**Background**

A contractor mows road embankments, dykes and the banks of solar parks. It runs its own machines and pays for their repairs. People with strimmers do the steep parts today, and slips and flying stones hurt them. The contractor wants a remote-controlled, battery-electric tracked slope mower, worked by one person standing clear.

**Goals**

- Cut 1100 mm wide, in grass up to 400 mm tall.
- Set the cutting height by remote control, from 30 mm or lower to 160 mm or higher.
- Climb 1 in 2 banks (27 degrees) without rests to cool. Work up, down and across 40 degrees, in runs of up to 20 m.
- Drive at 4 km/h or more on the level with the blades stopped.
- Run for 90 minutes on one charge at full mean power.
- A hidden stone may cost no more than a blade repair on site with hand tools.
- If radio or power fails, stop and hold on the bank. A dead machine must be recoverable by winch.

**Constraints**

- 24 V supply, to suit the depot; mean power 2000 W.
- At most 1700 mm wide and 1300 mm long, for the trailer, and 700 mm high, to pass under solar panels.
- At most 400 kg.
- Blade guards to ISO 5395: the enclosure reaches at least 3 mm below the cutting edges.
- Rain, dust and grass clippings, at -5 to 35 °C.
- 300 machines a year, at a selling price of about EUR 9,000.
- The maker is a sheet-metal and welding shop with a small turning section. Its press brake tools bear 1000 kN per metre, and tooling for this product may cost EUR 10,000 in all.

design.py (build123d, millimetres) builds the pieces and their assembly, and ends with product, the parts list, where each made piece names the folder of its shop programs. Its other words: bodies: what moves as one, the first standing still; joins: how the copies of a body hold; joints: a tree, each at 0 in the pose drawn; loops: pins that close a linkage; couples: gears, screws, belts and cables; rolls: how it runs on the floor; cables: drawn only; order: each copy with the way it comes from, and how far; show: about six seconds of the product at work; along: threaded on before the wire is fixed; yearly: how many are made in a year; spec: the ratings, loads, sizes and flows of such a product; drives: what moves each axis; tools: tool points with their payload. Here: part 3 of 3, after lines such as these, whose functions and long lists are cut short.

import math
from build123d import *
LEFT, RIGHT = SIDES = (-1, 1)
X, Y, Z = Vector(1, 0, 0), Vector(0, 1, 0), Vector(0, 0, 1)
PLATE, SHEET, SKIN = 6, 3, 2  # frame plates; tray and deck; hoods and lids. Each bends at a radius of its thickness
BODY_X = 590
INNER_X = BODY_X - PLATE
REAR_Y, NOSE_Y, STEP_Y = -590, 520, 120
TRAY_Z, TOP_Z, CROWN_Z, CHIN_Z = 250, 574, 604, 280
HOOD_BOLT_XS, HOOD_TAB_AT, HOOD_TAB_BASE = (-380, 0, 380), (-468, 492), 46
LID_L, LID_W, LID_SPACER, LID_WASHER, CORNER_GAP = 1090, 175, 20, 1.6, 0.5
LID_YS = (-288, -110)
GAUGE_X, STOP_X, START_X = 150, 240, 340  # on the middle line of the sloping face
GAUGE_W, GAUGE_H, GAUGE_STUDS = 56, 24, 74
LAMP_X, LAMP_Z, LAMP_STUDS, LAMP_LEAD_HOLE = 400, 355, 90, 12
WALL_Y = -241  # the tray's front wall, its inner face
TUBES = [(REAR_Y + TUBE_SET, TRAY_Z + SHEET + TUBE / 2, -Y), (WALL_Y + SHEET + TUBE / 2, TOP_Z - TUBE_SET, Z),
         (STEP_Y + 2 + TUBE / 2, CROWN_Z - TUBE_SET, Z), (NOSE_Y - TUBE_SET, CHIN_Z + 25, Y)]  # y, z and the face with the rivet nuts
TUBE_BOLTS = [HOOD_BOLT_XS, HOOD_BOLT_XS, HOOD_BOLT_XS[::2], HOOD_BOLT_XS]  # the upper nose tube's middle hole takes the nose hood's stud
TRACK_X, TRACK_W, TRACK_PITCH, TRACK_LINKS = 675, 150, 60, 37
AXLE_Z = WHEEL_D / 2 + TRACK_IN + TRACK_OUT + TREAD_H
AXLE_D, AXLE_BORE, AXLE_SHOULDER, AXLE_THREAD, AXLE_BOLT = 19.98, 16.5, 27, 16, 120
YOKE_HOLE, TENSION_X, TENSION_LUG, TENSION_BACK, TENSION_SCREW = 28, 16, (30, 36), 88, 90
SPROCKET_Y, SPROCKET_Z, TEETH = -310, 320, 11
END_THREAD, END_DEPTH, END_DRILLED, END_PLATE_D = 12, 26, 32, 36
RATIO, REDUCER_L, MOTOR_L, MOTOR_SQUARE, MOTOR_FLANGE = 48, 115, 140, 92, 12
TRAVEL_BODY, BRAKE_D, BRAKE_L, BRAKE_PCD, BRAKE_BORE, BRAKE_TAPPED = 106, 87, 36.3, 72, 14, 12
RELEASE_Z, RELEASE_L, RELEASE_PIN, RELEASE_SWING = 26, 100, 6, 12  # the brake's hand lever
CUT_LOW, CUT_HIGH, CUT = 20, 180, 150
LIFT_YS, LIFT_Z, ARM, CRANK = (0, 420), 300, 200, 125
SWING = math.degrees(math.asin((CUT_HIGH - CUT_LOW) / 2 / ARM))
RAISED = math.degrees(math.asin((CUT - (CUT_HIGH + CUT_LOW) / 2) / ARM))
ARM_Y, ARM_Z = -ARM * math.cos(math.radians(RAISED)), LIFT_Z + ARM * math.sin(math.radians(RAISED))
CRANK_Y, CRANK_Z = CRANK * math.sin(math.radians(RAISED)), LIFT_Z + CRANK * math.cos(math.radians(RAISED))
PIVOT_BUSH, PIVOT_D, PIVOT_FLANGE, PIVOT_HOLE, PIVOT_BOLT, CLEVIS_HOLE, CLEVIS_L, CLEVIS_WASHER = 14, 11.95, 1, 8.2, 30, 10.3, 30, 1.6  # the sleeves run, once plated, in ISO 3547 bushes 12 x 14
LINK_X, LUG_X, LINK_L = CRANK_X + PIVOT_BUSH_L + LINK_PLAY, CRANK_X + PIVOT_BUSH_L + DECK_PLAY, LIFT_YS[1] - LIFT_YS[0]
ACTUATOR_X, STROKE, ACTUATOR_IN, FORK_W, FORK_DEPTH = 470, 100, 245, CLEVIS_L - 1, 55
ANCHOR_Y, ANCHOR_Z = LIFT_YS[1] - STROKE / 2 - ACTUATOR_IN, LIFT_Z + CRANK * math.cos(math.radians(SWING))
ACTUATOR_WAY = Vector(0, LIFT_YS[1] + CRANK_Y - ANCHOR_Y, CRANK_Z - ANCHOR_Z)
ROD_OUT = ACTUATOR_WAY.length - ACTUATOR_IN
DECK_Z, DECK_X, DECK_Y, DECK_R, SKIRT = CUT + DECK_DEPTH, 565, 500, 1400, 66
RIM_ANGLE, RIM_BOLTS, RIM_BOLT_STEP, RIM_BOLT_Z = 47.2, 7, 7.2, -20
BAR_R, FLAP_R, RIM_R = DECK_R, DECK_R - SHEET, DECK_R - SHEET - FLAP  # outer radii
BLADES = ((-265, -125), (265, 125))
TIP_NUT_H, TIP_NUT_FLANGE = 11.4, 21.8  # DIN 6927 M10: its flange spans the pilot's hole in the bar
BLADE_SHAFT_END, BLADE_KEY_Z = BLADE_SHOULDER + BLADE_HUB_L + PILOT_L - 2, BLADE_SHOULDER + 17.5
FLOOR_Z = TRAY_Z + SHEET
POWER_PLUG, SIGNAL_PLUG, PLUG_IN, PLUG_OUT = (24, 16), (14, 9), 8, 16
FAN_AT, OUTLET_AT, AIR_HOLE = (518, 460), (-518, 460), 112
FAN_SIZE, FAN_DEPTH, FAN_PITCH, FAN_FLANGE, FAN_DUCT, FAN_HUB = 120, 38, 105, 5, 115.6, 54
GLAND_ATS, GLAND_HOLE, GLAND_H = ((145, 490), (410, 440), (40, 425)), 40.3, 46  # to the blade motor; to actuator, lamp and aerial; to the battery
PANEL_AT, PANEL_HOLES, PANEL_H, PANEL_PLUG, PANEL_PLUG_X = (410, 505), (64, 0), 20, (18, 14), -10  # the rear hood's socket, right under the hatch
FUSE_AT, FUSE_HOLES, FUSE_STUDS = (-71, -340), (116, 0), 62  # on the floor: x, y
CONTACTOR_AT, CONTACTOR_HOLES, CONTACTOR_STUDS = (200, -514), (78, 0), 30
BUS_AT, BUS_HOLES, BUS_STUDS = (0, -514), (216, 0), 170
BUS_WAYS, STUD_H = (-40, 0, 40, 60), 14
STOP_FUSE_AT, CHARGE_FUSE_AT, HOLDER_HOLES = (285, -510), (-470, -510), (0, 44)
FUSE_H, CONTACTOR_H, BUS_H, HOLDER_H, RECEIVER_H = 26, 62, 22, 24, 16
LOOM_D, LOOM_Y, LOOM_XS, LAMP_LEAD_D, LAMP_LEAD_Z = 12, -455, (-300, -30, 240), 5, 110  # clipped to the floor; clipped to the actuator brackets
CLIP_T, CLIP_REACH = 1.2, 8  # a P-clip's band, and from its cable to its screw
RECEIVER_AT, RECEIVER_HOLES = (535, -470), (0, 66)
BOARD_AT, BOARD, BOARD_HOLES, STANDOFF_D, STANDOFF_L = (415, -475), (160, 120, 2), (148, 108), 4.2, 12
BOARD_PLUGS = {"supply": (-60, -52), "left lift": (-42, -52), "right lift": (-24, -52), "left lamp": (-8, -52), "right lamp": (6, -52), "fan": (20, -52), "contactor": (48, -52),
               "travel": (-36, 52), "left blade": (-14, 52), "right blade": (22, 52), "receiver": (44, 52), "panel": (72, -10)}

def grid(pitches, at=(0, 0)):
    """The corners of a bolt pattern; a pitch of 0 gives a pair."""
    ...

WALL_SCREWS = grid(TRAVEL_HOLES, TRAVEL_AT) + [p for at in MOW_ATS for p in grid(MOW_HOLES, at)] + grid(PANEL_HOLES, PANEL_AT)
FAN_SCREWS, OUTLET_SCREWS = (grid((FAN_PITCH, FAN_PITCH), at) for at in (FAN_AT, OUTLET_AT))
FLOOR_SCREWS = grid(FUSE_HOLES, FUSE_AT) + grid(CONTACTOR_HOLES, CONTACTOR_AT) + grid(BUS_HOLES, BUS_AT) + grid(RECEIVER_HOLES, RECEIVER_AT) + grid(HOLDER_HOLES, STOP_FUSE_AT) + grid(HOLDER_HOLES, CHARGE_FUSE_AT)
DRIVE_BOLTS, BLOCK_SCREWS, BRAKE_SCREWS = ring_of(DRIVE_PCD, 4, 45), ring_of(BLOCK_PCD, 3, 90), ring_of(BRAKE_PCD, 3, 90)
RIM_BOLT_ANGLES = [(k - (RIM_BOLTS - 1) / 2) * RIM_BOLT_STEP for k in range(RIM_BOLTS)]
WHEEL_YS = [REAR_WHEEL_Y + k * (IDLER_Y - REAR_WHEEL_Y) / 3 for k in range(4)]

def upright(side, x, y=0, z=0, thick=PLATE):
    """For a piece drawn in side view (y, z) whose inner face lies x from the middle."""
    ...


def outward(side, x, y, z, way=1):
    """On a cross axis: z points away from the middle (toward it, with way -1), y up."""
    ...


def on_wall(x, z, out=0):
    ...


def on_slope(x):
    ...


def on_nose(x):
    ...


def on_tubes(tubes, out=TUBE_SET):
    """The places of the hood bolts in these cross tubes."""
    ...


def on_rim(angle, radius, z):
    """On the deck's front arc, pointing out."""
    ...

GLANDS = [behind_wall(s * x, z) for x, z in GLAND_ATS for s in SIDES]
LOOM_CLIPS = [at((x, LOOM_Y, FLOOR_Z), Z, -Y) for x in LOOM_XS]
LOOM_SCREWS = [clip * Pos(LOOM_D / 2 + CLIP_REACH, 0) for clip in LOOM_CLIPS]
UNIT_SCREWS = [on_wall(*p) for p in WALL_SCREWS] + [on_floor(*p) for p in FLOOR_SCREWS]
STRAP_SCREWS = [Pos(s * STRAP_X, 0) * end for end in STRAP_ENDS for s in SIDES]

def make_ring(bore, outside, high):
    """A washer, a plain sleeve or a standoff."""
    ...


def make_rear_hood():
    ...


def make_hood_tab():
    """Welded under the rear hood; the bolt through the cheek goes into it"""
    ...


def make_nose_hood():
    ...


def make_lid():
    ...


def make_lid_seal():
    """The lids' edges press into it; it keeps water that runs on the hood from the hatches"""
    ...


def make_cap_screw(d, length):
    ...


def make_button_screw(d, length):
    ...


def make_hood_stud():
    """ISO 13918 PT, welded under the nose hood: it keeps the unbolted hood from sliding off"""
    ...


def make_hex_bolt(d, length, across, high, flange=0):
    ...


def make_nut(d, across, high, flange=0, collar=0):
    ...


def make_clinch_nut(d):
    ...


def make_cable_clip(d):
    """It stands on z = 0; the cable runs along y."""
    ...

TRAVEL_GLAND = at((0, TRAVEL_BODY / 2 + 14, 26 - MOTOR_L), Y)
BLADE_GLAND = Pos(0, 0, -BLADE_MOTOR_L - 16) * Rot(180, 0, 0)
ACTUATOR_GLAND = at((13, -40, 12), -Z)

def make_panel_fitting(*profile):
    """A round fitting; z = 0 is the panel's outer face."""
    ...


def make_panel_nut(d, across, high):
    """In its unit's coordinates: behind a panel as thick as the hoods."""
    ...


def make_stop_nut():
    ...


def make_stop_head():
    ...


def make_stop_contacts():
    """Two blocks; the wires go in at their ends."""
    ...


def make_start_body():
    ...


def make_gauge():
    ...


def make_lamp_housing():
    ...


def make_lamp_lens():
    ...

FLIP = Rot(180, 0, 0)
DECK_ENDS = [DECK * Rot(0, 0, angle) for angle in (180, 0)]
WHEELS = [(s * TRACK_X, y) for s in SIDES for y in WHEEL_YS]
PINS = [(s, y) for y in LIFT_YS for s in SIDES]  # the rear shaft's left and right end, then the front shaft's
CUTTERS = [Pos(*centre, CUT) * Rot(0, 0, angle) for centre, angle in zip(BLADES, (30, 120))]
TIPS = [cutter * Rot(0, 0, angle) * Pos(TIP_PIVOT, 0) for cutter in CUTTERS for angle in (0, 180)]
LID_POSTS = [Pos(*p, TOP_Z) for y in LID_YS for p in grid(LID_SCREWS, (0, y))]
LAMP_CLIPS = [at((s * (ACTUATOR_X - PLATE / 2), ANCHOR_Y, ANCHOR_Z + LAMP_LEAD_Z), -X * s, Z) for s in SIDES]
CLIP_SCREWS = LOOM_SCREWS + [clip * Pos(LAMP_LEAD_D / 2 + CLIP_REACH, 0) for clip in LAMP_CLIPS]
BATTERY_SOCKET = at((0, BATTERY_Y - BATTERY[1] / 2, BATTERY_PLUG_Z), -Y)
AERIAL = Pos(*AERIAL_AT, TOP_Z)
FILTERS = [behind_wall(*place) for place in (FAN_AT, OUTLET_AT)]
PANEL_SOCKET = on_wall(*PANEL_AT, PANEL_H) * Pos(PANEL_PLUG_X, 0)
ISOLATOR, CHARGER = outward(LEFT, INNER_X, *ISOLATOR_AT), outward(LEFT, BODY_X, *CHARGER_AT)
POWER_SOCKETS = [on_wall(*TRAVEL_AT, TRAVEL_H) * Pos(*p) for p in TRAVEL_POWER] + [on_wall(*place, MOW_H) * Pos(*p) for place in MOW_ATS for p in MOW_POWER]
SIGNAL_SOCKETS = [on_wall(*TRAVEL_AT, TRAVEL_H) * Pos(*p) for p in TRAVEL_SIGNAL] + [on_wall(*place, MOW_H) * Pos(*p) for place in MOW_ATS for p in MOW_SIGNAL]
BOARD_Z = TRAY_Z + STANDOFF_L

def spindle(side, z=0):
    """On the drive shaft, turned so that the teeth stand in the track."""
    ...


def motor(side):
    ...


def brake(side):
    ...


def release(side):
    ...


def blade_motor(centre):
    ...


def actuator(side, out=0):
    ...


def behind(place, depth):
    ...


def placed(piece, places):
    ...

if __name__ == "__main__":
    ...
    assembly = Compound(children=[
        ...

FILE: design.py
        CHARGER * make_panel_fitting((0, -30), (10, -30), (10, -16), (12, -16), (12, 0), (15, 0), (15, 6), (13, 8), (0, 8)),  # Charging socket-1
        behind(CHARGER, PLATE) * make_nut(24, 30, 5),  # Charging socket nut-1
        *placed(make_cable_clip(LOOM_D), LOOM_CLIPS),  # Loom clip
        *placed(make_cable_clip(LAMP_LEAD_D), LAMP_CLIPS),  # Lamp clip
        *placed(make_cap_screw(4, 8), [place * Pos(0, 0, 2 * CLIP_T + 0.2) for place in CLIP_SCREWS]),  # Clip screw

        Location() * make_rear_hood(),  # Rear hood-1
        *placed(make_hood_tab(), [upright(s, INNER_X - PLATE, *HOOD_TAB_AT) for s in SIDES]),  # Hood tab
        Location() * make_nose_hood(),  # Nose hood-1
        Pos(0, TUBES[2][0], CROWN_Z - SKIN) * FLIP * make_hood_stud(),  # Hood stud-1
        *placed(make_hex_bolt(8, 25, 13, 8.1, 18), on_tubes(range(len(TUBES)))),  # Hood bolt
        *placed(make_hex_bolt(6, 12, 10, 6.6, 14.2), [outward(s, BODY_X, *HOOD_TAB_AT) for s in SIDES]),  # Cheek bolt
        *placed(make_clinch_nut(6), [behind(post, SKIN) for post in LID_POSTS] + [behind(place, SHEET) for place in STRAP_SCREWS]),  # Clinch nut
        Pos(0, 0, TOP_Z) * make_lid_seal(),  # Lid seal-1
        *placed(make_ring(6.4, 12, LID_SPACER), LID_POSTS),  # Lid spacer
        *placed(make_lid(), [Pos(0, y, TOP_Z + LID_SPACER + SKIN) for y in LID_YS]),  # Lid
        *placed(make_ring(6.4, 12, LID_WASHER), [post * Pos(0, 0, LID_SPACER + SKIN) for post in LID_POSTS]),  # Lid washer
        *placed(make_button_screw(6, 30), [post * Pos(0, 0, LID_SPACER + SKIN + LID_WASHER) for post in LID_POSTS]),  # Lid screw

        on_slope(GAUGE_X) * make_gauge(),  # Charge gauge-1
        on_slope(STOP_X) * make_panel_fitting((0, -13), (11, -13), (11, 0), (14.75, 0), (14.75, 10), (13.75, 11), (9.15, 11), (9.15, 5), (0, 5)),  # Stop button body-1
        on_slope(STOP_X) * make_stop_head(),  # Stop button head-1
        on_slope(STOP_X) * make_stop_contacts(),  # Stop button contacts-1
        on_slope(STOP_X) * make_stop_nut(),  # Stop button nut-1
        on_slope(START_X) * make_start_body(),  # Start button body-1
        on_slope(START_X) * make_panel_fitting((0, -0.5), (7.25, -0.5), (7.25, 2), (7, 2.3), (0, 2.3)),  # Start button head-1
        on_slope(START_X) * make_panel_nut(19, 22, 3),  # Start button nut-1
        *placed(make_lamp_housing(), [on_nose(s * LAMP_X) for s in SIDES]),  # Lamp housing
        *placed(make_lamp_lens(), [on_nose(s * LAMP_X) for s in SIDES]),  # Lamp lens
        *placed(make_nut(4, 7, 4.6, 10), [behind(on_slope(GAUGE_X + k * GAUGE_STUDS / 2), SKIN) for k in SIDES] + [behind(on_nose(s * LAMP_X + k * LAMP_STUDS / 2), SKIN) for s in SIDES for k in SIDES]
                + [on_wall(*p, FAN_FLANGE) for p in FAN_SCREWS] + [on_wall(*p) for p in OUTLET_SCREWS]),  # Small nut
    ])


# The product

def copies(piece, first, count=1):
    return [f"{piece}-{k}" for k in range(first, first + count)]


def nth(k, *pieces):
    """The k-th set of copies (from 0); a piece is a name, or a name and how many belong to a set."""
    return [name for piece in pieces for what, count in [piece if isinstance(piece, tuple) else (piece, 1)] for name in copies(what, k * count + 1, count)]


def made(name, material, finish, **more):
    return {name: {"folder": name.lower().replace(" ", "_"), "material": material, "finish": finish, **more}}


def unit(name, material, finish, grams, *threads, **more):
    return {"bought": name, "material": material, "finish": finish, "grams": grams, **({"threads": list(threads)} if threads else {}), **more}


def thread(male, d, pitch, z0, z1, xy=(0, 0)):
    return {"male": male, "d": d, "pitch": pitch, "from": [*xy, z0], "to": [*xy, z1]}


def flange_bolt(d, pitch, length, grams):
    return unit(f"hex flange bolt M{d} x {length}, class 8.8, zinc plated, DIN 6921", "steel, class 8.8", ZINC, grams, thread(True, d, pitch, -2 * pitch, -length))


def flange_nut(d, pitch, high, grams):
    return unit(f"serrated flange nut M{d}, class 8, zinc plated", "steel, class 8", ZINC, grams, thread(False, d, pitch, 0, high))


def lock_nut(d, pitch, grams):
    return unit(f"all-metal locknut M{d}, full height, class 10, zinc plated, ISO 7042", "steel, class 10", ZINC, grams, thread(False, d, pitch, 0, d))


BLUE, RED, BLACK, ZINC = "#14249c paint", "#b01c16 paint", "black paint", "zinc steel"
S235, S355, DC01, C45, FREE_CUTTING, IRON = "mild steel S235", "structural steel S355", "steel DC01", "steel C45", "free-cutting steel 11SMnPb30", "ductile iron"
BEARING_6204, BEARING_6205, BEARING_STEEL = "ball bearing 6204-2RS, 20 x 47 x 14", "ball bearing 6205-2RS, 25 x 52 x 15", "bearing steel 100Cr6"
REDUCER = f"planetary reducer {RATIO}:1, two stages, 230 N m, hollow output 25, greased and sealed"
TRAVEL_MOTOR = "brushless motor 24 V 800 W, buried magnets, 2.55 N m to 3000 rpm, full power to 6000 rpm, 7.5 N m peak, Hall sensors, thermistor, two shaft ends"
BLADE_MOTOR = "brushless flange motor 24 V 750 W, 2800 rpm, 2.55 N m, 7 N m peak, Hall sensors, shaft 25 on two sealed bearings with lip seal"
BRAKE = f"spring-applied brake 4 N m with latching hand release, 24 V 20 W, 6000 rpm, bore {BRAKE_BORE}, {BRAKE_D} x {BRAKE_L}"
ACTUATOR = "electric linear actuator 24 V, 1500 N, 10 mm/s, stroke 100, self-locking screw, limit switches, rod wiper, deep clevis 10"
STOP, START = "emergency stop button 22 mm, 30 mm head, twist release, 2 NC", "panel push button 19 mm, momentary, flush, 5 A"
ISOLATOR_UNIT, CHARGER_UNIT = "battery isolator switch 24 V 250 A, M24 neck, key removable when off", "charging socket 29.4 V 30 A, M24, keyed, with cap"
GLAND, AERIAL_UNIT = "cable gland M40 x 1.5 with slit insert for a 12 mm cable, nylon, IP65", "stub aerial 2.4 GHz, bulkhead M6, SMA socket"
FAN, LAMP = "potted axial fan 120 x 38, 24 V 10 W, IP55, 185 m3/h in free air", "sealed LED work lamp 24 V 9 W, two M4 studs, lead with sealed plug"
FILTER = "louvred air filter for a 120 fan, washable open-cell mat, IP54"

PIECES = {
    **made("Right cheek", S355, BLUE), **made("Left cheek", S355, BLUE), **made("Cross tube", S235, BLUE), **made("Tray", S235, BLUE), **made("Battery cradle", S235, BLUE), **made("Post", S355, BLUE),
    **made("Beam top", S355, BLUE), **made("Beam plate", S355, BLUE), **made("Rear gusset", S355, BLUE), **made("Front gusset", S355, BLUE), **made("Tension lug", S355, BLUE), **made("Actuator bracket", S355, BLUE),
    **made("Rear hood", DC01, BLUE), **made("Hood tab", S355, BLUE), **made("Nose hood", DC01, BLUE), **made("Lid", DC01, BLACK), **made("Lid seal", "foam", "black foam"), **made("Vent blank", DC01, BLACK),
    **made("Track wheel", IRON, BLACK), **made("Axle", C45, ZINC), **made("Outer spacer", S355, ZINC), **made("Tension yoke", S235, ZINC),
    **made("Sprocket", IRON, BLACK), **made("Bearing carrier", S355, BLACK), **made("Drive shaft", "alloy steel 42CrMo4", "blackened steel"), **made("Seal sleeve", C45, "blackened steel"), **made("End plate", S355, ZINC),
    **made("Cross shaft", S355, RED), **made("Bell crank", S355, RED), **made("Lift lever", S355, RED), **made("Tie link", S355, BLACK), **made("Bush block", FREE_CUTTING, ZINC),
    **made("Shaft collar", S235, ZINC), **made("Pivot sleeve", C45, ZINC), **made("Deck sleeve", C45, ZINC),
    **made("Deck", S235, BLACK), **made("Deck rim", S235, BLACK), **made("Deck rib", S235, BLACK), **made("Deck lug", S355, BLACK), **made("Motor ring", S355, BLACK), **made("Grass cup", S235, BLACK),
    **made("Skid", S235, BLACK), **made("Red bar", S235, RED), **made("Debris flap", "rubber EPDM", "black rubber"),
    **made("Blade hub", C45, ZINC), **made("Blade bar", S355, ZINC), **made("Blade tip", "wear steel 450 HB", "blackened steel"), **made("Tip sleeve", C45, "blackened steel"),
    **made("Battery pad", "foam", "black foam"), **made("Battery strap", S235, ZINC), **made("Control board", "FR4", "green"),

    "Track": unit(f"rubber track {TRACK_W} x {TRACK_PITCH} x {TRACK_LINKS}, steel cords and core bars", "rubber NR", "black rubber", 15000),
    "Reducer case": unit(REDUCER, "aluminium and steel", "aluminium", 4300, *[thread(False, 10, 1.5, 0, -23, p) for p in DRIVE_BOLTS],
                         *[thread(False, 8, 1.25, -REDUCER_L, 17 - REDUCER_L, p) for p in grid((MOTOR_SQUARE, MOTOR_SQUARE))]),
    "Reducer output": unit(REDUCER, "steel", "bright steel", 1500),
    "Reducer input": unit(REDUCER, "steel", "bright steel", 350),
    "Travel motor case": unit(TRAVEL_MOTOR, "aluminium, steel end shield", BLACK, 1900, *[thread(False, 4, 0.7, -MOTOR_L, BRAKE_TAPPED - MOTOR_L, (x, -y)) for x, y in BRAKE_SCREWS]),
    "Travel motor stator": unit(TRAVEL_MOTOR, "electrical steel and copper", "copper", 2400),
    "Travel motor rotor": unit(TRAVEL_MOTOR, "steel and magnets", "bright steel", 1600),
    "Brake body": unit(BRAKE, "mild steel S235", ZINC, 820),
    "Brake disc": unit(BRAKE, "steel hub, aluminium disc with linings", "black linings", 80),
    "Brake lever": unit(BRAKE, "mild steel S235", ZINC, 75),
    "Blade motor case": unit(BLADE_MOTOR, "aluminium", BLACK, 1900),
    "Blade motor stator": unit(BLADE_MOTOR, "electrical steel and copper", "copper", 3100),
    "Blade motor rotor": unit(BLADE_MOTOR, "steel and magnets", "bright steel", 2600, thread(False, END_THREAD, 1.75, BLADE_SHAFT_END, BLADE_SHAFT_END - END_DEPTH)),
    "Actuator housing": unit(ACTUATOR, "aluminium and steel", BLACK, 1150),
    "Actuator rod": unit(ACTUATOR, "stainless steel", "chrome", 350),
    "Battery": unit("lithium NMC battery 24 V 145 Ah, sealed steel case, with 200 A protection board, thermistor and a fuse of its own", "cells in steel", "dark grey paint", 25000),
    "Travel controller": unit("brushless motor controller 24 V, two channels of 60 A, 100 A peak, field weakening, Hall and thermistor inputs, enable input, brake outputs, current monitor, potted, IP65", "aluminium", "aluminium", 1100),
    "Blade controller": unit("brushless motor controller 24 V, 50 A, 100 A peak, Hall inputs, enable input, current monitor, shorts its motor when off, potted, IP65", "aluminium", "aluminium", 700),
    "Battery plug": unit("keyed, latching two-pole plug 200 A, sealed", "PC and copper", "red plastic", 120),
    "Power plug": unit("keyed, latching power plug 120 A, with signal pins", "pa6", "yellow plastic", 20),
    "Signal plug": unit("keyed, latching signal plug 3 A", "pa6", "white plastic", 4),
    "Panel socket": unit("sealed wall socket, 8 poles of 10 A, with lead", "pa6", "black plastic", 30),
    "Panel plug": unit("keyed, latching plug, 8 poles of 10 A, sealed", "pa6", "grey plastic", 10),
    "Main fuse": unit("ANL fuse 200 A 32 V in covered holder, M8 studs", "pa6 and copper", "black plastic", 160),
    "Contactor": unit("DC contactor 200 A, breaks 800 A, coil 24 V with suppressor, M8 studs", "pa6 and copper", "black plastic", 420),
    "Fuse block": unit("distribution block 32 V 250 A with minus bar and four fuses: 50, 100, 50 and 10 A", "pa6 and copper", "black plastic", 380),
    "Stop fuse": unit("blade fuse 5 A 32 V in covered holder", "pa6 and copper", "black plastic", 18),
    "Charge fuse": unit("blade fuse 30 A 32 V in covered holder", "pa6 and copper", "black plastic", 18),
    "Receiver": unit("radio control receiver 2.4 GHz, 8 channels, 5 V, fail-safe", "ABS", "black plastic", 25),
    "Fan frame": unit(FAN, "pbt, glass-filled", "black plastic", 150),
    "Fan rotor": unit(FAN, "pbt, glass-filled", "dark grey plastic", 110),
    "Filter grille": unit(FILTER, "ABS", "black plastic", 60),
    "Filter mat": unit(FILTER, "foam", "black foam", 3),
    "Aerial": unit(AERIAL_UNIT, "TPE and brass", "black plastic", 10, thread(True, 6, 0.75, 0, -10)),
    "Aerial nut": unit(AERIAL_UNIT, "nickel brass", "nickel", 1, thread(False, 6, 0.75, 0, 3)),
    "Isolator": unit(ISOLATOR_UNIT, "pa6 and copper", "black plastic", 200, thread(True, 24, 1.5, 0, PLATE + 9)),
    "Isolator nut": unit(ISOLATOR_UNIT, "pa6", "black plastic", 3, thread(False, 24, 1.5, 0, 5)),
    "Isolator key": unit(ISOLATOR_UNIT, "pa6", "red plastic", 10),
    "Charging socket": unit(CHARGER_UNIT, "pa6 and brass", "black plastic", 35, thread(True, 24, 1.5, 0, -16)),
    "Charging socket nut": unit(CHARGER_UNIT, "pa6", "black plastic", 3, thread(False, 24, 1.5, 0, 5)),
    "Charge gauge": unit("battery charge gauge 24 V, LCD, gasketed front, IP65, two M4 studs", "ABS", "light grey plastic", 25, *[thread(True, 4, 0.7, 0, -9, p) for p in grid((GAUGE_STUDS, 0))]),
    "Stop button body": unit(STOP, "pa6", "black plastic", 14, thread(True, 22, 1.5, -13, 0)),
    "Stop button head": unit(STOP, "pa6", "red plastic", 9),
    "Stop button contacts": unit(STOP, "pa6", "grey plastic", 28),
    "Stop button nut": unit(STOP, "pa6", "grey plastic", 4, thread(False, 22, 1.5, -2, -8)),
    "Start button body": unit(START, "stainless steel 304", "stainless steel", 22, thread(True, 19, 1, 0, -16)),
    "Start button head": unit(START, "stainless steel 304", "stainless steel", 4),
    "Start button nut": unit(START, "nickel brass", "nickel", 4, thread(False, 19, 1, -2, -5)),
    "Lamp housing": unit(LAMP, "aluminium", BLACK, 150, *[thread(True, 4, 0.7, 0, -9, p) for p in grid((LAMP_STUDS, 0))]),
    "Lamp lens": unit(LAMP, "PC", "clear", 30),
    "Gland body": unit(GLAND, "pa6", "black plastic", 38, thread(True, 40, 1.5, 1, -14)),
    "Gland seal": unit(GLAND, "rubber", "black rubber", 38),
    "Gland dome": unit(GLAND, "pa6", "black plastic", 26),
    "Gland nut": unit(GLAND, "pa6", "black plastic", 10, thread(False, 40, 1.5, -2, -11.5)),
    "Loom clip": unit(f"nylon P-clip {LOOM_D} mm, 10 wide, M4, black", "pa6", "black plastic", 1),
    "Lamp clip": unit(f"nylon P-clip {LAMP_LEAD_D} mm, 10 wide, M4, black", "pa6", "black plastic", 0.6),

    "Wheel bearing outer": unit(BEARING_6204, BEARING_STEEL, "bright steel", 72), "Wheel bearing inner": unit(BEARING_6204, BEARING_STEEL, "bright steel", 34),
    "Drive bearing outer": unit(BEARING_6205, BEARING_STEEL, "bright steel", 86), "Drive bearing inner": unit(BEARING_6205, BEARING_STEEL, "bright steel", 42),
    "Wheel circlip": unit("bore circlip DIN 472 47 x 1.75, groove 49.5 x 1.85", "spring steel", "blackened spring steel", 6.5, flexible=True),
    "Carrier circlip": unit("bore circlip DIN 472 52 x 2, groove 55 x 2.15", "spring steel", "blackened spring steel", 8.5, flexible=True),
    "Shaft seal": unit("rotary shaft seal 30 x 47 x 7, type AS, nbr", "rubber", "black rubber", 16),
    "Key": unit("parallel key DIN6885 A 8 x 7 x 32, steel C45", C45, "bright steel", 13),
    "Shaft bush": unit("flanged plain bush 25 x 28 x 21.5, flange 35, plastic", "filled pa6 with solid lubricant", "dark grey plastic", 4.7),
    "Pivot bush": unit("flanged composite bush 12 x 14 x 7, flange 20", "mild steel strip with sintered bronze and PTFE lining", "tin-plated steel", 3.4),
    "Clevis bolt": unit(f"shoulder screw 10 x {CLEVIS_L}, M8, ISO 7379, 12.9", "alloy steel 12.9", "blackened steel", 33, thread(True, 8, 1.25, -2.8, -13)),
    "Axle bolt": unit(f"hex flange bolt M16 x {AXLE_BOLT}, class 8.8, zinc plated, DIN 6921", "steel, class 8.8", ZINC, 240, thread(True, AXLE_THREAD, 2, 38 - AXLE_BOLT, -AXLE_BOLT)),
    "Tip bolt": unit("countersunk socket screw M10 x 35, class 10.9, ISO 10642", "alloy steel 10.9", "blackened steel", 27, thread(True, 10, 1.5, -6.2, -35)),
    "Tip nut": unit("all-metal flange locknut M10, class 10, zinc plated, DIN 6927", "steel, class 10", ZINC, 13, thread(False, 10, 1.5, 0, TIP_NUT_H)),
    "Clevis nut": lock_nut(8, 1.25, 6),
    "Hood stud": unit("weld stud M8 x 20, ISO 13918 PT, steel 4.8, copper plated", "mild steel", "copper", 6.55),
    "Rivet nut": unit("blind rivet nut M8, flat head, sheet 0.5-3, steel", "zinc steel", ZINC, 6.7, thread(False, 8, 1.25, -8.5, -16.5)),
    "Lid spacer": unit("round spacer M6 x 20, bore 6.4, outside 12, aluminium", "aluminium", "aluminium", 4.4),
    "Hood bolt": flange_bolt(8, 1.25, 25, 19), "Pivot bolt": flange_bolt(8, 1.25, PIVOT_BOLT, 20), "Blade motor bolt": flange_bolt(8, 1.25, 30, 20), "Blade bolt": flange_bolt(8, 1.25, 16, 16), "Cheek bolt": flange_bolt(6, 1, 12, 7.5),
    "Axle nut": flange_nut(AXLE_THREAD, 2, 16, 52), "Blade motor nut": flange_nut(8, 1.25, 8, 8), "Small nut": flange_nut(4, 0.7, 4.6, 1.5),
    **{name: {"bought": standard} for name, standard in {
        "Tension screw": f"ISO4017 M12x{TENSION_SCREW}", "End bolt": "ISO4017 M12x30", "Jam nut": "ISO4032 M12",
        "Clevis washer": "ISO7089 M8", "Pivot nut": "ISO7040 M8", "Bar nut": "ISO7040 M6",
        "Travel motor screw": "ISO4762 M8x25", "Brake screw": "ISO4762 M4x45", "Carrier screw": "ISO4762 M10x35",
        "Unit screw": "ISO4762 M4x10", "Fan screw": "ISO4762 M4x20", "Board screw": "ISO4762 M3x8", "Clip screw": "ISO4762 M4x8",
        "Block screw": "ISO7380 M8x20", "Bar screw": "ISO7380 M6x20", "Strap screw": "ISO7380 M6x16",
        "Clinch nut": "CLINCH M6", "Tray nut": "CLINCH M4", "Standoff": f"STANDOFF M3x{STANDOFF_L}"}.items()},
    "Lid screw": {"bought": "ISO7380 M6x30", "finish": "blackened steel"},
    "Lid washer": {"bought": "NYLON M6", "finish": "black plastic"},
}
# Each screw that has no locknut or serrated nut goes in with medium thread locker; product lists only its thread

HANDS, CLEVIS_PIN = ("left", "right"), ("Clevis bolt", "Clevis washer", "Clevis nut")
# N m at a sprocket. Rated, it climbs 31 degrees all day. Straight up 45 degrees asks 140, or 50 A, until the windings' thermistors cut it back; the controller is set to 75 A, the peak.
# Above 2.5 km/h the torque falls, to 55 at 5 km/h. The brake holds 190, one and a half times the pull of 45 degrees, and stays under the reducer's rating.
RATED_TORQUE, PEAK_TORQUE, MOTOR_RPM = 110, 200, 6000
BODIES, JOINTS, JOINS, LOOPS, COUPLES, DRIVES = {"frame": []}, [], [], [], [], []


def body(name, members, kind, on, where, axis, **more):
    """A moving body, and the joint of the same name that carries it."""
    BODIES[name] = members
    JOINTS.append({"name": name, "type": kind, "on": on, "moves": name, "at": list(where), "axis": list(axis), **more})


def join(kind, piece, others):
    JOINS.extend([piece, other, kind] for other in others)


def in_tube(k, piece):
    return copies(piece, 1 + sum(map(len, TUBE_BOLTS[:k])), len(TUBE_BOLTS[k]))


def frame_joins():
    """Frame, cross shafts and deck are MIG welded in fixtures."""
    join("weld", "Tray-1", ["Cross tube-1", "Cross tube-2"])
    join("weld", "Battery cradle-1", ["Cross tube-3", "Cross tube-4"])
    join("weld", "Cross tube-3", nth(0, ("Actuator bracket", 2), ("Post", 2)))
    join("weld", "Rear hood-1", copies("Hood tab", 1, 2))
    join("weld", "Nose hood-1", ["Hood stud-1"])
    for k, (side, wall) in enumerate(zip(SIDES, ("Left cheek-1", "Right cheek-1"))):
        join("weld", wall, ["Tray-1", *copies("Cross tube", 1, len(TUBES)), *nth(k, "Beam top", "Rear gusset", "Front gusset", "Post")])
        join("weld", f"Beam top-{k + 1}", nth(k, ("Beam plate", 2), "Rear gusset", "Front gusset"))
        for plate, lug in zip(nth(k, ("Beam plate", 2)), nth(k, ("Tension lug", 2))[::side]):
            join("weld", plate, [lug])
        join("glue", wall, nth(k, "Vent blank"))
        join("glue", f"Lamp housing-{k + 1}", nth(k, "Lamp lens"))
    for k in range(len(TUBES)):
        join("crimp", f"Cross tube-{k + 1}", in_tube(k, "Rivet nut"))
    join("press", "Tray-1", copies("Standoff", 1, 4) + copies("Tray nut", 1, len(UNIT_SCREWS + LOOM_SCREWS)))
    join("press", "Rear hood-1", copies("Clinch nut", 1, 8))
    join("press", "Battery cradle-1", copies("Clinch nut", 9, 4))
    join("glue", "Battery cradle-1", ["Battery pad-1"])
    join("glue", "Rear hood-1", ["Lid seal-1"])


def controls():
    """The plugs are pushed in and held by latches that aren't drawn"""
    join("press", "Battery-1", ["Battery plug-1"])
    join("press", "Panel socket-1", ["Panel plug-1"])
    for plug, counts in (("Power plug", (3, 2, 2)), ("Signal plug", (3, 1, 1))):
        for k, controller in enumerate(("Travel controller-1", "Blade controller-1", "Blade controller-2")):
            join("press", controller, copies(plug, 1 + sum(counts[:k]), counts[k]))
    body("fan", ["Fan rotor-1"], "hinge", "frame", on_wall(*FAN_AT).position, Y)
    for name, x, travel in (("Stop", STOP_X, 5), ("Start", START_X, 2.5)):
        body(name.lower(), [f"{name} button head-1"], "slide", "frame", on_slope(x).position, -Plane(on_slope(x)).z_dir, range=[0, travel])


def running_gear():
    for k, (side, hand) in enumerate(zip(SIDES, HANDS)):
        centre = (side * TRACK_X, SPROCKET_Y, SPROCKET_Z)
        join("press", f"Bearing carrier-{k + 1}", nth(k, "Shaft seal"))
        join("snap", f"Bearing carrier-{k + 1}", nth(k, "Carrier circlip"))
        join("press", f"Drive shaft-{k + 1}", nth(k, ("Drive bearing inner", 2), ("Key", 2)))
        body(f"{hand} track", nth(k, "Sprocket", "Drive shaft", ("Key", 2), "Seal sleeve", ("Drive bearing inner", 2), "End plate", "End bolt", "Reducer output"), "hinge", "frame", centre, -X)
        body(f"{hand} rotor", nth(k, "Travel motor rotor", "Reducer input", "Brake disc"), "hinge", "frame", centre, -X)
        body(f"{hand} release", nth(k, "Brake lever"), "hinge", "frame", release(side).position, -Y * side, range=[0, RELEASE_SWING], holds_by=nth(k, "Brake lever", "Brake body"))
        COUPLES.append({"follows": f"{hand} rotor", "drive": f"{hand} track", "ratio": RATIO, "between": nth(k, "Reducer input", "Reducer output"), "unit": True})
        DRIVES.append({"joint": f"{hand} track", "by": nth(k, "Travel motor stator", "Travel motor rotor"), "rated": RATED_TORQUE, "peak": PEAK_TORQUE, "speed": MOTOR_RPM * 6 / RATIO, "brake": True})
    for k, (x, y) in enumerate(WHEELS):
        name, track = f"wheel {k + 1}", k // len(WHEEL_YS)
        body(name, nth(k, "Track wheel", ("Wheel bearing outer", 2), ("Wheel circlip", 2)), "hinge", "frame", (x, y, AXLE_Z), -X)
        join("press", f"Track wheel-{k + 1}", nth(k, ("Wheel bearing outer", 2)))
        join("snap", f"Track wheel-{k + 1}", nth(k, ("Wheel circlip", 2)))
        COUPLES.append({"follows": name, "drive": f"{HANDS[track]} track", "between": [f"Track wheel-{k + 1}", f"Sprocket-{track + 1}"], "belt": f"Track-{track + 1}"})


def deck_lift():
    """Two actuators turn the front shaft, the tie links turn the rear one with it, and the deck hangs level from the four arms.

    The actuators' pins are listed as they lie, at the front ends of the levers' slots; the float is no joint of its own"""
    swing = [-SWING - RAISED, SWING - RAISED]
    for k, (name, y) in enumerate(zip(("rear shaft", "front shaft"), LIFT_YS)):
        arms = nth(k, ("Bell crank", 2)) + copies("Lift lever", 1, 2 * k)
        body(name, arms + nth(k, "Cross shaft", ("Shaft collar", 2), ("Pivot sleeve", 2), ("Pivot bolt", 2), ("Pivot nut", 2)) + nth(k + 2, ("Pivot bush", 2)), "hinge", "frame", (0, y, LIFT_Z), -X, range=swing)
        join("weld", f"Cross shaft-{k + 1}", arms)
    for k in range(len(PINS)):
        join("press", f"Bush block-{k + 1}", nth(k, "Shaft bush"))
        join("press", f"Tie link-{k % 2 + 1}", nth(k, "Pivot bush"))
        join("press", f"Bell crank-{k + 1}", nth(k + 4, "Pivot bush"))
    welded = nth(0, "Deck rib", ("Deck rim", 2), ("Skid", 2), ("Deck lug", 4), ("Motor ring", 2), ("Grass cup", 2))
    bolted = nth(0, ("Debris flap", 2), ("Red bar", 2), ("Bar screw", 2 * RIM_BOLTS), ("Bar nut", 2 * RIM_BOLTS), ("Blade motor case", 2), ("Blade motor stator", 2), ("Blade motor bolt", 8), ("Blade motor nut", 8))
    join("weld", "Deck-1", welded)
    body("deck", ["Deck-1", *welded, *bolted, *copies("Deck sleeve", 1, 4), *nth(1, ("Pivot bolt", 4), ("Pivot nut", 4))], "hinge", "front shaft", (0, LIFT_YS[1] + ARM_Y, ARM_Z), X, range=swing)
    LOOPS.append({"between": ["deck", "rear shaft"], "at": [0, LIFT_YS[0] + ARM_Y, ARM_Z], "axis": list(X)})
    for k, (side, hand) in enumerate(zip(SIDES, HANDS)):
        anchor, link_x = (side * ACTUATOR_X, ANCHOR_Y, ANCHOR_Z), side * (LINK_X + PLATE / 2)
        body(f"{hand} link", nth(k, "Tie link", "Pivot bush") + nth(k + 2, "Pivot bush"), "hinge", "front shaft", (link_x, LIFT_YS[1] + CRANK_Y, CRANK_Z), X, range=swing)
        LOOPS.append({"between": [f"{hand} link", "rear shaft"], "at": [link_x, LIFT_YS[0] + CRANK_Y, CRANK_Z], "axis": list(X)})
        body(f"{hand} actuator", nth(k, "Actuator housing") + nth(2 * k, *CLEVIS_PIN), "hinge", "frame", anchor, X, range=[-3, 3])
        body(f"{hand} lift", nth(k, "Actuator rod") + nth(2 * k + 1, *CLEVIS_PIN), "slide", f"{hand} actuator", anchor, ACTUATOR_WAY.normalized(), range=[-ROD_OUT, STROKE - ROD_OUT])
        LOOPS.append({"between": [f"{hand} lift", "front shaft"], "at": [anchor[0], LIFT_YS[1] + CRANK_Y, CRANK_Z], "axis": list(X)})
        DRIVES.append({"joint": f"{hand} lift", "by": nth(k, "Actuator housing", "Actuator rod"), "rated": 1500, "peak": 1500, "speed": 10, "brake": True})


def cutters():
    """Both turn clockwise as seen from above. The tips are flung outward, and swing back from a stone."""
    for k, hand in enumerate(HANDS):
        turning = nth(k, "Blade motor rotor", "Blade hub", "Blade bar", ("Blade bolt", 2), ("Tip sleeve", 2), ("Tip bolt", 2), ("Tip nut", 2)) + nth(k + 2, "End plate", "End bolt") + nth(k + 4, "Key")
        body(f"{hand} blade", turning, "hinge", "deck", (*BLADES[k], DECK_Z), -Z)
        join("press", f"Blade motor rotor-{k + 1}", nth(k + 4, "Key"))
        DRIVES.append({"joint": f"{hand} blade", "by": nth(k, "Blade motor stator", "Blade motor rotor"), "rated": 2.5, "peak": 7, "speed": 2800 * 6})
    for k, tip in enumerate(TIPS):
        body(f"tip {k + 1}", nth(k, "Blade tip"), "hinge", f"{HANDS[k // 2]} blade", tip.position, Z, holds_by="load")


frame_joins()
controls()
running_gear()
deck_lift()
cutters()


def put(names, way=None, travel=60, **more):
    return {"put": [names] if isinstance(names, str) else names, **({"from": list(way), "travel": travel} if way else {}), **more}


def group(name, *steps):
    return {"group": name, "steps": list(steps)}


def frame_steps():
    on_the_wall = len(WALL_SCREWS)
    yield group("tray", put("Tray-1"), put(copies("Tray nut", 1, on_the_wall), Y, 10), put(copies("Tray nut", 1 + on_the_wall, len(FLOOR_SCREWS + LOOM_SCREWS)) + copies("Standoff", 1, 4), -Z, 20))
    yield group("cradle", put("Battery cradle-1"), put(copies("Clinch nut", 9, 2), -Y, 10), put(copies("Clinch nut", 11, 2), -Z, 10))
    yield put("Right cheek-1")
    yield put(copies("Cross tube", 1, 4), -X)
    yield put("@tray", -X, 1200)
    yield put("Left cheek-1", -X)
    yield put(nth(0, ("Actuator bracket", 2), ("Post", 2)), -Z)
    yield put("@cradle", path=[[0, 10, 0], [0, 0, 400]])
    for k, side in enumerate(SIDES):
        yield put(nth(k, "Beam top"), -Z)
        yield put(nth(k, "Rear gusset", "Front gusset"), X * side)
        for plate, lug, way in zip(nth(k, ("Beam plate", 2)), nth(k, ("Tension lug", 2))[::side], (-side, side)):
            yield put(plate, -Z)
            yield put(lug, X * way)
    for k, (_, _, face) in enumerate(TUBES):
        yield put(in_tube(k, "Rivet nut"), face, 30)


def wheel_steps(k):
    clips, outers, inners, spacers = (nth(k, (piece, 2)) for piece in ("Wheel circlip", "Wheel bearing outer", "Wheel bearing inner", "Outer spacer"))
    side, idler = SIDES[k // len(WHEEL_YS)], WHEELS[k][1] == WHEEL_YS[-1]
    yield group(f"wheel {k + 1}", put(nth(k, "Track wheel")), put(clips[0], -X, 30), put(clips[1], X, 30), put([outers[0], inners[0]], -X, 30), put(nth(k, "Axle"), X, 80), put([outers[1], inners[1]], X, 30),
                put(spacers[0], -X, 15), put(spacers[1], X, 15))
    yield put(f"@wheel {k + 1}", -Z, 130)
    if idler:
        for end, way in enumerate(SIDES):
            yield put(nth(2 * (side == RIGHT) + end, "Tension yoke"), X * way, 40)
    yield put(nth(k, "Axle bolt"), X * side, 130)
    yield put(nth(k, "Axle nut"), -X * side, 40)


def drive_steps(k):
    out, hand = X * SIDES[k], HANDS[k]
    outers, inners, keys = (nth(k, (piece, 2)) for piece in ("Drive bearing outer", "Drive bearing inner", "Key"))
    yield group(f"{hand} gearmotor", put(nth(k, "Reducer case", "Reducer output", "Reducer input")), put(nth(k, "Travel motor case", "Travel motor stator", "Travel motor rotor"), -out),
                put(nth(k, ("Travel motor screw", 4)), -out, 30), put(nth(k, "Brake body", "Brake disc", "Brake lever"), -out, 40), put(nth(k, ("Brake screw", 3)), -out, 50))
    yield put(f"@{hand} gearmotor", Z, 350)
    yield group(f"{hand} shaft", put(nth(k, "Drive shaft")), put([outers[0], inners[0]], -out, 80), put([outers[1], inners[1]], out, 80))
    across = (spindle(SIDES[k]) * Pos(1, 0)).position - spindle(SIDES[k]).position
    yield group(f"{hand} carrier", put(nth(k, "Bearing carrier")), put(f"@{hand} shaft", -out, 130), put(nth(k, "Carrier circlip"), -out, 70), put(nth(k, "Seal sleeve"), out, 70), put(nth(k, "Shaft seal"), out, 70), put(keys, across, 10))
    yield put(f"@{hand} carrier", out, 80)
    yield put(nth(k, ("Carrier screw", 4)), out, 40)
    for piece in ("Sprocket", "End plate", "End bolt"):
        yield put(nth(k, piece), out)


def pivot_steps(k, way):
    """Pivot k and the one ahead of it; the links' come first, then the deck's."""
    sleeves = (copies("Pivot sleeve", 1, len(PINS)) + copies("Deck sleeve", 1, len(PINS)))[k:k + 3:2]
    bolts, nuts = (nth(k, piece) + nth(k + 2, piece) for piece in ("Pivot bolt", "Pivot nut"))
    return [put(sleeves, way, 15), put(bolts, way, PIVOT_BOLT + 5), put(nuts, path=[list(way * -18), [0, 60, 0], [0, 0, 350]])]


def clevis_steps(k, side):
    bolt, washer, nut = nth(k, *CLEVIS_PIN)
    return [put(bolt, -X * side, 50), put(washer, X * side, 20), put(nut, X * side, 20)]


def lift_steps():
    for k in range(2):
        yield put(nth(k, "Actuator housing", "Actuator rod"), -Z, 120)
        yield from clevis_steps(2 * k, SIDES[k])
    for k, name in enumerate(("rear shaft", "front shaft")):
        ends = [(2 * k + end, X * side) for end, side in enumerate(SIDES)]
        yield group(name, put(nth(k, "Cross shaft")), *[put(nth(end, "Lift lever"), X * side, 130) for end, side in enumerate(SIDES) if k],
                    *[put(nth(pin, "Bell crank"), out) for pin, out in ends], *[put(nth(pin + 4, "Pivot bush") + nth(pin, "Shaft collar"), out, 45) for pin, out in ends])
    steps = [put("@rear shaft"), put("@front shaft", Y)]
    for k, side in enumerate(SIDES):
        yield group(f"{HANDS[k]} link", put(nth(k, "Tie link")), put(nth(k, "Pivot bush") + nth(k + 2, "Pivot bush"), -X * side, 15))
        steps += [put(f"@{HANDS[k]} link", X * side), *pivot_steps(k, X * side)]
    for k, (side, _) in enumerate(PINS):
        yield group(f"block {k + 1}", put(nth(k, "Bush block")), put(nth(k, "Shaft bush"), -X * side, 30))
        steps.append(put(f"@block {k + 1}", X * side, 30))
    yield group("linkage", *steps)
    yield put("@linkage", -Z, 450)
    for k, side in enumerate(SIDES):
        yield put(nth(k, ("Block screw", 3)) + nth(k + 2, ("Block screw", 3)), X * side, 25)
        yield from clevis_steps(2 * k + 1, side)


def deck_steps():
    yield put("Deck-1")
    yield put(["Deck rib-1", *copies("Motor ring", 1, 2), *copies("Deck lug", 1, 4)], Z)
    yield put(nth(0, ("Deck rim", 2), ("Skid", 2), ("Grass cup", 2)), -Z)
    for k, (end, way) in enumerate(zip(DECK_ENDS, SIDES)):
        yield put(nth(k, "Debris flap"), Y * way)
        yield put(nth(k, "Red bar"), Y * way)
        for place, angle in enumerate(RIM_BOLT_ANGLES, k * RIM_BOLTS):
            out = Plane(end * on_rim(angle, BAR_R, 0)).z_dir
            yield put(nth(place, "Bar screw"), out, 25)
            yield put(nth(place, "Bar nut"), -out, 15)
    for k, cutter in enumerate(CUTTERS):
        yield group(f"{HANDS[k]} blade motor", put(nth(k, "Blade motor case", "Blade motor stator", "Blade motor rotor")), put(nth(k + 4, "Key"), Plane(cutter).x_dir, 10))
        yield put(f"@{HANDS[k]} blade motor", Z, 80)
    yield put(copies("Blade motor bolt", 1, 8), Z, 35)
    yield put(copies("Blade motor nut", 1, 8), -Z, 20)
    yield put(copies("Blade hub", 1, 2), -Z)
    yield put(copies("End plate", 3, 2), -Z)
    yield put(copies("End bolt", 3, 2), -Z)


def blade_steps():
    for k, hand in enumerate(HANDS):
        yield group(f"{hand} cutter", put(nth(k, ("Tip sleeve", 2))), put(nth(k, ("Blade tip", 2)), Z, 20), put(nth(k, "Blade bar"), Z, 20), put(nth(k, ("Tip bolt", 2)), -Z, 40), put(nth(k, ("Tip nut", 2)), Z, 20))
        yield put(f"@{hand} cutter", -Z, 40)
    yield put(copies("Blade bolt", 1, 4), -Z, 20)


def electric_steps():
    glands, to_the_wall = len(GLANDS), [[0, 60, 0], [0, 0, 250]]
    for k, side in enumerate(SIDES):
        yield put(nth(k, "Vent blank"), -X * side, 20)
    for k in range(glands):
        yield put(nth(k, "Gland body", "Gland seal", "Gland dome"), path=to_the_wall)
    yield put(copies("Gland nut", 1, glands), -Y, 20)
    yield put(["Travel controller-1", *copies("Blade controller", 1, 2), "Panel socket-1"], path=[[0, -5, 0], [0, 0, 200]])
    yield put(copies("Unit screw", 1, len(WALL_SCREWS)), -Y, 35)
    yield put(["Fan frame-1", "Fan rotor-1"], -Y)
    for k, (_, z) in enumerate(FAN_SCREWS):
        yield put(nth(k + 6, "Small nut"), path=[[0, 0, math.copysign(14, z - FAN_AT[1])], [0, -80, 0], [0, 0, 200]])
    for k in range(len(FILTERS)):
        yield put(nth(k, "Filter grille", "Filter mat"), path=to_the_wall)
    yield put(copies("Fan screw", 1, 8), path=to_the_wall)
    yield put(copies("Small nut", 11, 4), -Y, 20)
    yield put(["Main fuse-1", "Contactor-1", "Fuse block-1", "Stop fuse-1", "Charge fuse-1", "Receiver-1", "Control board-1", *copies("Loom clip", 1, len(LOOM_XS))], Z, 350)
    yield put(copies("Unit screw", 1 + len(WALL_SCREWS), len(FLOOR_SCREWS)) + copies("Board screw", 1, 4) + copies("Clip screw", 1, len(LOOM_XS)), Z, 15)
    for k, side in enumerate(SIDES):
        yield put(nth(k, "Lamp clip"), -X * side, 20)
        yield put(nth(k + len(LOOM_XS), "Clip screw"), -X * side, 15)
    yield put("Isolator-1", X, 40)
    yield put(["Isolator nut-1", "Charging socket-1"], -X, 40)
    yield put("Isolator key-1", -X, 40, turn={"at": list(ISOLATOR.position), "axis": list(X), "angle": 90})
    yield put("Charging socket nut-1", X, 30)
    yield put(copies("Power plug", 1, len(POWER_SOCKETS)) + copies("Signal plug", 1, len(SIGNAL_SOCKETS)), -Y, 20)


def battery_steps():
    for name in ("Battery pad-1", "Battery-1", copies("Battery strap", 1, 2)):
        yield put(name, Z, 360)
    yield put(copies("Strap screw", 1, 2), Y, 15)
    yield put(copies("Strap screw", 3, 2), Z, 15)
    yield put("Battery plug-1", path=[[0, -70, 0], [0, 0, 250]])


def cover_steps():
    out = Plane(on_slope(0)).z_dir
    yield group("nose", put("Nose hood-1"), put("Hood stud-1", -Z, 20), *[put(nth(k, "Lamp housing", "Lamp lens"), Y, 20) for k in range(2)], put(copies("Small nut", 3, 4), -Y, 15))
    yield group("hood", put("Rear hood-1"), put(copies("Hood tab", 1, 2), -Z), put(copies("Clinch nut", 1, 8), -Z, 10), put("Lid seal-1", Z, 10), put("Charge gauge-1", out, 30), put(["Stop button body-1", "Stop button head-1"], out, 30),
                put(["Start button body-1", "Start button head-1"], out, 45), put(["Stop button nut-1", "Start button nut-1", *copies("Small nut", 1, 2)], -out, 40), put("Stop button contacts-1", -out, 20),
                put("Aerial-1", Z, 20), put("Aerial nut-1", -Z, 15))
    yield put("@nose", Z, 400)
    yield put("@hood", path=[[0, -12, 0], list(out * 300)])  # either hood comes off alone
    yield put("Panel plug-1", path=[[0, -20, 0], [0, 0, 120]])  # through the hatch
    for k, (_, _, face) in enumerate(TUBES):
        yield put(in_tube(k, "Hood bolt"), face, 30)
    for k, side in enumerate(SIDES):
        yield put(nth(k, "Cheek bolt"), X * side, 25)
    for piece, count in (("Lid spacer", 8), ("Lid", 2), ("Lid washer", 8), ("Lid screw", 8)):
        yield put(copies(piece, 1, count), Z, 35)


ORDER = [
    *frame_steps(),
    *[step for k in range(len(WHEELS)) for step in wheel_steps(k)],
    put(copies("Jam nut", 1, 8), -Z), put(copies("Tension screw", 1, 4), path=[[0, -75, 0], [0, 0, -150]]),
    *drive_steps(0), *drive_steps(1),
    *lift_steps(),
    group("deck", *deck_steps()), put("@deck", -Z, 400),
    *[step for k, side in enumerate(SIDES) for step in pivot_steps(k + 4, -X * side)],
    put("Track-1", -X, 160), put("Track-2", X, 160),  # levered on with the idlers set back, then tensioned; here they go on as drawn
    *electric_steps(), *blade_steps(), *battery_steps(), *cover_steps(),
]


def cable(d, colour, *corners, then=()):
    """A cable in the frame: straight runs, rounded at the corners. then: its further points on moving bodies."""
    points, radius = [Vector(c) for c in corners], 3.7 * d
    ways = [(b - a).normalized() for a, b in zip(points, points[1:])]
    through = [(points[0], ways[0])]
    for corner, u, v in zip(points[1:], ways, ways[1:]):
        back = radius * math.tan(math.radians(u.get_angle(v)) / 2)
        through += [(corner - u * back, u), (corner + v * back, v)]
    through.append((points[-1], ways[-1]))
    return {"d": d, "finish": f"{colour} rubber", "through": [[name, list(Vector(p)), list(Vector(way).normalized())] for name, p, way in [("frame", *point) for point in through] + list(then)]}


def plug_end(socket):
    return (socket * Pos(0, 0, PLUG_OUT)).position


def from_board(plug, z, dx=0, dy=0):
    """The first two corners of a cable that rises from one of the board's keyed sockets."""
    x, y = (sum(parts) for parts in zip(BOARD_AT, BOARD_PLUGS[plug], (dx, dy)))
    return (x, y, BOARD_Z + BOARD[2]), (x, y, z)


def in_loom(lane, high, first, last):
    """From above the board down to the floor, and leftward through the clips to x = last; lane: its place in the bundle."""
    y, z = LOOM_Y + lane[0], FLOOR_Z + CLIP_T + LOOM_D / 2 + lane[1]
    return (first, y, high), (first - 50, y, z), (last, y, z)


def stud(place, x, high):
    return Vector(place[0] + x, place[1], FLOOR_Z + high + STUD_H)


def behind_slope(x, depth, up=0):
    return (on_slope(x) * Pos(0, up, -depth)).position

def holder(place, end):
    return Vector(place[0], place[1] + 8 * end, FLOOR_Z + HOLDER_H)


def power_cables():
    fuse_in, fuse_out = (stud(FUSE_AT, k * FUSE_STUDS / 2, FUSE_H) for k in (1, -1))
    switch_in, switch_out = ((ISOLATOR * Pos(0, 14 * k, -56)).position for k in (1, -1))
    relay_in, relay_out = (stud(CONTACTOR_AT, k * CONTACTOR_STUDS / 2, CONTACTOR_H) for k in (1, -1))
    bus_minus, bus_plus = (stud(BUS_AT, k * BUS_STUDS / 2, BUS_H) for k in SIDES)
    _, travel_way, _, board_way = (stud(BUS_AT, x, BUS_H) for x in BUS_WAYS)
    travel, charger = plug_end(POWER_SOCKETS[1]), (CHARGER * Pos(0, 0, -30)).position
    poles, high = [plug_end(BATTERY_SOCKET) + X * 14 * s for s in SIDES], GLAND_ATS[2][1]
    plus, minus = ([pole, pole - Y * 50, (gland.position.X, -20, high - 45), gland.position + Y * 100] for pole, gland in zip(poles, GLANDS[4:]))
    yield cable(12, "red", *plus, (fuse_in.X, fuse_in.Y, high), fuse_in)
    yield cable(12, "red", fuse_out, (fuse_out.X, fuse_out.Y, switch_in.Z), (-400, switch_in.Y, switch_in.Z), switch_in)
    yield cable(12, "red", switch_out, (140, switch_out.Y, switch_out.Z), (relay_in.X, relay_in.Y, switch_out.Z), relay_in)
    yield cable(12, "red", relay_out, relay_out + Z * 45, (bus_plus.X, bus_plus.Y, relay_out.Z + 45), bus_plus)
    yield cable(12, "black", *minus, (minus[-1].X, -400, high), (bus_minus.X, bus_minus.Y, high), bus_minus)
    yield cable(14, "black", travel_way, (travel.X, travel_way.Y, travel.Z), travel)
    yield cable(6, "black", board_way, board_way + Z * 40, (130, -574, 330), (from_board("supply", 0)[0][0], -574, 330), *from_board("supply", 330)[::-1])
    yield cable(5, "red", charger + Z * 4, charger + X * 30 + Z * 4, holder(CHARGE_FUSE_AT, -1) + Z * 57, holder(CHARGE_FUSE_AT, -1))
    yield cable(5, "red", switch_in + Vector(-8, 5), switch_in + Vector(-8, 28), holder(CHARGE_FUSE_AT, 1) + Z * 80, holder(CHARGE_FUSE_AT, 1))
    yield cable(5, "black", charger - Z * 4, charger + X * 360 - Z * 4, bus_minus - Vector(55, 0, 4), bus_minus - Vector(4, 0, 4))


def stop_cables():
    live, coil = stud(CONTACTOR_AT, CONTACTOR_STUDS / 2, CONTACTOR_H) + Vector(4, 0, -4), Vector(CONTACTOR_AT[0], CONTACTOR_AT[1] + 22, FLOOR_Z + 40)
    fuse_in, fuse_out = (holder(STOP_FUSE_AT, end) for end in SIDES)
    yield cable(3, "red", live, (fuse_in.X, fuse_in.Y, live.Z), fuse_in)
    yield cable(3, "red", *from_board("contactor", 345, -4), (440, -492, 345), (310, -492, 345), (fuse_out.X, fuse_out.Y, 345), fuse_out)
    yield cable(4, "black", *from_board("contactor", 355, 2), (445, -474, 355), (coil.X, -474, 355), (coil.X, -474, coil.Z), coil)
    lead, plug = (on_wall(*PANEL_AT, PANEL_H) * Pos(14, 0)).position, plug_end(PANEL_SOCKET)
    yield cable(8, "black", *from_board("panel", lead.Z), lead - Y * 70, lead)
    ends = ((behind_slope(START_X, 75), behind_slope(START_X, 37)), (behind_slope(STOP_X + 5, 39, -60), behind_slope(STOP_X + 5, 39, -19)), (behind_slope(GAUGE_X, 70), behind_slope(GAUGE_X, 18)))
    for lane, (before, end) in zip((5, 0, -5), ends):
        x, y = plug.X + lane, -452 - 2 * lane
        yield cable(4, "black", plug + X * lane, (x, y, plug.Z), (x, y, 430), (end.X, y, 430), before, end)


def control_cables():
    travel, left, right = (plug_end(SIGNAL_SOCKETS[k]) for k in (1, 3, 4))
    receiver, gland, aerial = Vector(*RECEIVER_AT, FLOOR_Z + RECEIVER_H), GLANDS[2].position + Vector(4.2, 0, 1), (AERIAL * Pos(0, 0, -10)).position
    yield cable(5, "grey", *from_board("travel", 410), (340, -375, 430), (120, -375, 430), (travel.X, -362, travel.Z), travel)
    loom = in_loom((-0.8, 3.5), 330, 335, -335)
    yield cable(4, "grey", *from_board("left blade", 330), *loom, (*loom[-1][:2], left.Z), (left.X, -350, left.Z), left)
    yield cable(4, "grey", *from_board("right blade", 470), (330, -350, 460), (right.X, -350, right.Z), right)
    yield cable(3, "grey", *from_board("receiver", 300), receiver + Y * 15 + Z * 31, receiver + Y * 15)
    loom = in_loom((3.1, 3.9), 340, 335, gland.X + 12)
    yield cable(2, "black", receiver - Y * 15, (receiver.X, receiver.Y - 15, 340), *loom, (*loom[-1][:2], gland.Z), gland - Y * 60, gland + Y * 70, (aerial.X, aerial.Y, 480), aerial)
    yield cable(3, "black", *from_board("fan", 392), (FAN_AT[0], -400, 392), (FAN_AT[0], WALL_Y - FAN_DEPTH + 2, 388), (FAN_AT[0], WALL_Y - FAN_DEPTH + 2, FAN_AT[1] - FAN_SIZE / 2))


def side_cables(k):
    side, hand = SIDES[k], HANDS[k]
    drive_plug, brake_plug, gland = plug_end(POWER_SOCKETS[2 * k]), plug_end(SIGNAL_SOCKETS[2 * k]), (motor(side) * TRAVEL_GLAND).position
    blade_plug, feed = (plug_end(socket) for socket in POWER_SOCKETS[3 + 2 * k:5 + 2 * k][::side])
    way, coil = stud(BUS_AT, side * BUS_WAYS[2], BUS_H), (brake(side) * Pos(0, -BRAKE_D / 2, 14)).position
    yield cable(12, "black", drive_plug, (drive_plug.X, -425, drive_plug.Z), (gland.X, -425, drive_plug.Z), (gland.X, -425, gland.Z), gland)
    yield cable(4, "black", brake_plug, brake_plug - Y * 28, (side * 150, -400, 410), (coil.X, -400, 400), (coil.X, -400, coil.Z), coil)
    yield cable(10, "black", way, (way.X, way.Y, feed.Z), (way.X, -385, feed.Z), (feed.X, -385, feed.Z), feed)
    top = (blade_motor(BLADES[k]) * BLADE_GLAND).position
    loop = [("deck", (-100, -60, 490), (0.3, 1, 0)), ("deck", (-170, 30, 485), -X), ("deck", (-255, -60, 465), (-0.2, -1, -0.2))] if side == LEFT else [("deck", (120, 20, 490), Y), ("deck", (220, 115, 470), (1, 0.3, -0.5))]
    yield cable(12, "black", blade_plug, blade_plug - Y * 47, (GLANDS[k].position.X, blade_plug.Y - 47, GLANDS[k].position.Z), GLANDS[k].position + Y * (GLAND_H + 5), then=[*loop, ("deck", top, -Z)])
    # Actuator and lamp, and on the left the aerial, share a gland, in one shrunk sleeve that isn't drawn
    for plug, d, rise, lane, above in ((f"{hand} lift", 6, (300, 420), (2.6, -0.9), -3), (f"{hand} lamp", LAMP_LEAD_D, (315, 443.5), (-2.9, -1.2), 3.5)):
        gland = GLANDS[k + 2].position + Z * above
        loom = in_loom(lane, rise[0], 340, gland.X)
        across = [*loom, (*loom[-1][:2], gland.Z)] if side == LEFT else [gland - Y * 90]
        through_wall = [*from_board(plug, rise[k]), *across, gland + Y * 80]
        if "lift" in plug:
            end = (actuator(side) * ACTUATOR_GLAND).position
            yield cable(d, "black", *through_wall, (end.X, -20, 490), then=[(f"{hand} actuator", end - Vector(0, 90, 12), Y), (f"{hand} actuator", end, ACTUATOR_WAY)])
        else:
            clip, x = (LAMP_CLIPS[k] * Pos(0, 0, CLIP_T + d / 2)).position, side * LAMP_X
            yield cable(d, "black", *through_wall, clip - Y * 160, clip + Y * 50, (side * 300, 300, 500), (x, 420, 440), (x, 440, LAMP_Z), (x, NOSE_Y - 8, LAMP_Z))


TRAVEL = 2 * TEETH * TRACK_PITCH  # two turns of the sprockets

product = {
    "name": "Remote-controlled tracked slope mower, 1100 mm, 24 V",
    "yearly": 300,
    "pieces": PIECES,
    "bodies": BODIES,
    "joins": JOINS,
    "joints": JOINTS,
    "loops": LOOPS,
    "couples": COUPLES,
    "drives": DRIVES,
    "tools": [{"on": "Deck-1", "at": [0, 0, CUT], "payload_kg": 0}],  # a mower carries nothing
    "rolls": {"along": list(Y), "wheels": []},
    # Main rail, 24 V (29.4 full), 160 A with all four motors at their rating: battery plug, 200 A fuse, isolator, contactor, fuse block, in 35 mm2; minus straight to the block's minus bar.
    #   The processor adds up the controllers' current monitors, and slows the tracks to hold the mean to the rated 2000 W.
    #   100 A branch, 25 mm2: travel controller, 78 A. It feeds each travel motor (three phases of 10 mm2, Hall sensors and thermistor in one cable) and each brake (0.8 A).
    #   Two 50 A branches, 10 mm2: blade controllers, 37 A. Each feeds its blade motor (phases and Hall sensors) through a gland and a loop to the deck.
    #   10 A branch, 1.5 mm2: control board. Its relays reverse both actuators (3 A, and a 5 A fuse each), and light the lamps (0.4 A each) behind a 2 A fuse.
    #   Charging, 4 mm2: socket, 30 A fuse, the battery's side of the isolator; minus to the bar.
    # Key rail, 24 V 2.7 A, from the contactor's live stud through a 5 A fuse; it is on whenever the isolator is.
    #   Logic: the gauge, and a step-down converter, 5 V 0.1 A, for the receiver with its aerial and, at 3.3 V, processor and tilt sensor.
    #   Stop circuit: the stop button's first NC contact, then the start button or the latch relay that it picks up. The latch precharges the controllers through 33 ohm,
    #   and feeds the processor's hold relay, which feeds the contactor's coil (0.4 A), the fan (0.4 A) and, through the second NC contact, the enable line in each signal cable.
    #   The enable line powers the controllers' gate drivers and both brakes. Without it the brakes close and all motors are shorted, so that none feeds the rail, even downhill or with a welded contactor.
    #   The stop button drops latch, contactor and enable line, and only the start button restarts it. The processor senses all three, and won't arm on a rail that has stayed live.
    # A lost radio signal ramps the tracks down before the hold relay opens; the receiver stays on, and the transmitter arms the mower again.
    # By the tilt sensor the processor keeps under 2 km/h and 0.3 m/s2 beyond 30 degrees, drives no further uphill at 45, and opens the hold relay at 55.
    # Black and grey cables hold all their cores, but for the two minus leads. The rear hood's three leads come off with one plug under the rear hatch, and the aerial's through the front one.
    "cables": [*power_cables(), *stop_cables(), *control_cables(), *side_cables(0), *side_cables(1)],
    "order": ORDER,
    "show": [
        {"move": {"left lift": 10 - ROD_OUT}, "seconds": 1.2},
        {"move": {"roll": TRAVEL, "left track": 720, "right track": 720, "left blade": 2880, "right blade": 2880}, "seconds": 2, "steady": True},
        {"move": {"roll": 0, "left track": 0, "right track": 0, "left blade": 5760, "right blade": 5760}, "seconds": 2, "steady": True},
        {"move": {"left lift": STROKE - ROD_OUT}, "seconds": 1.2},
    ],
    "spec": {"size": [1500, 1100, 620], "grams": 350000, "volts": 24, "watts": 2000, "loads": [{"joint": f"{hand} track", "newton_metres": PEAK_TORQUE} for hand in HANDS]},
}
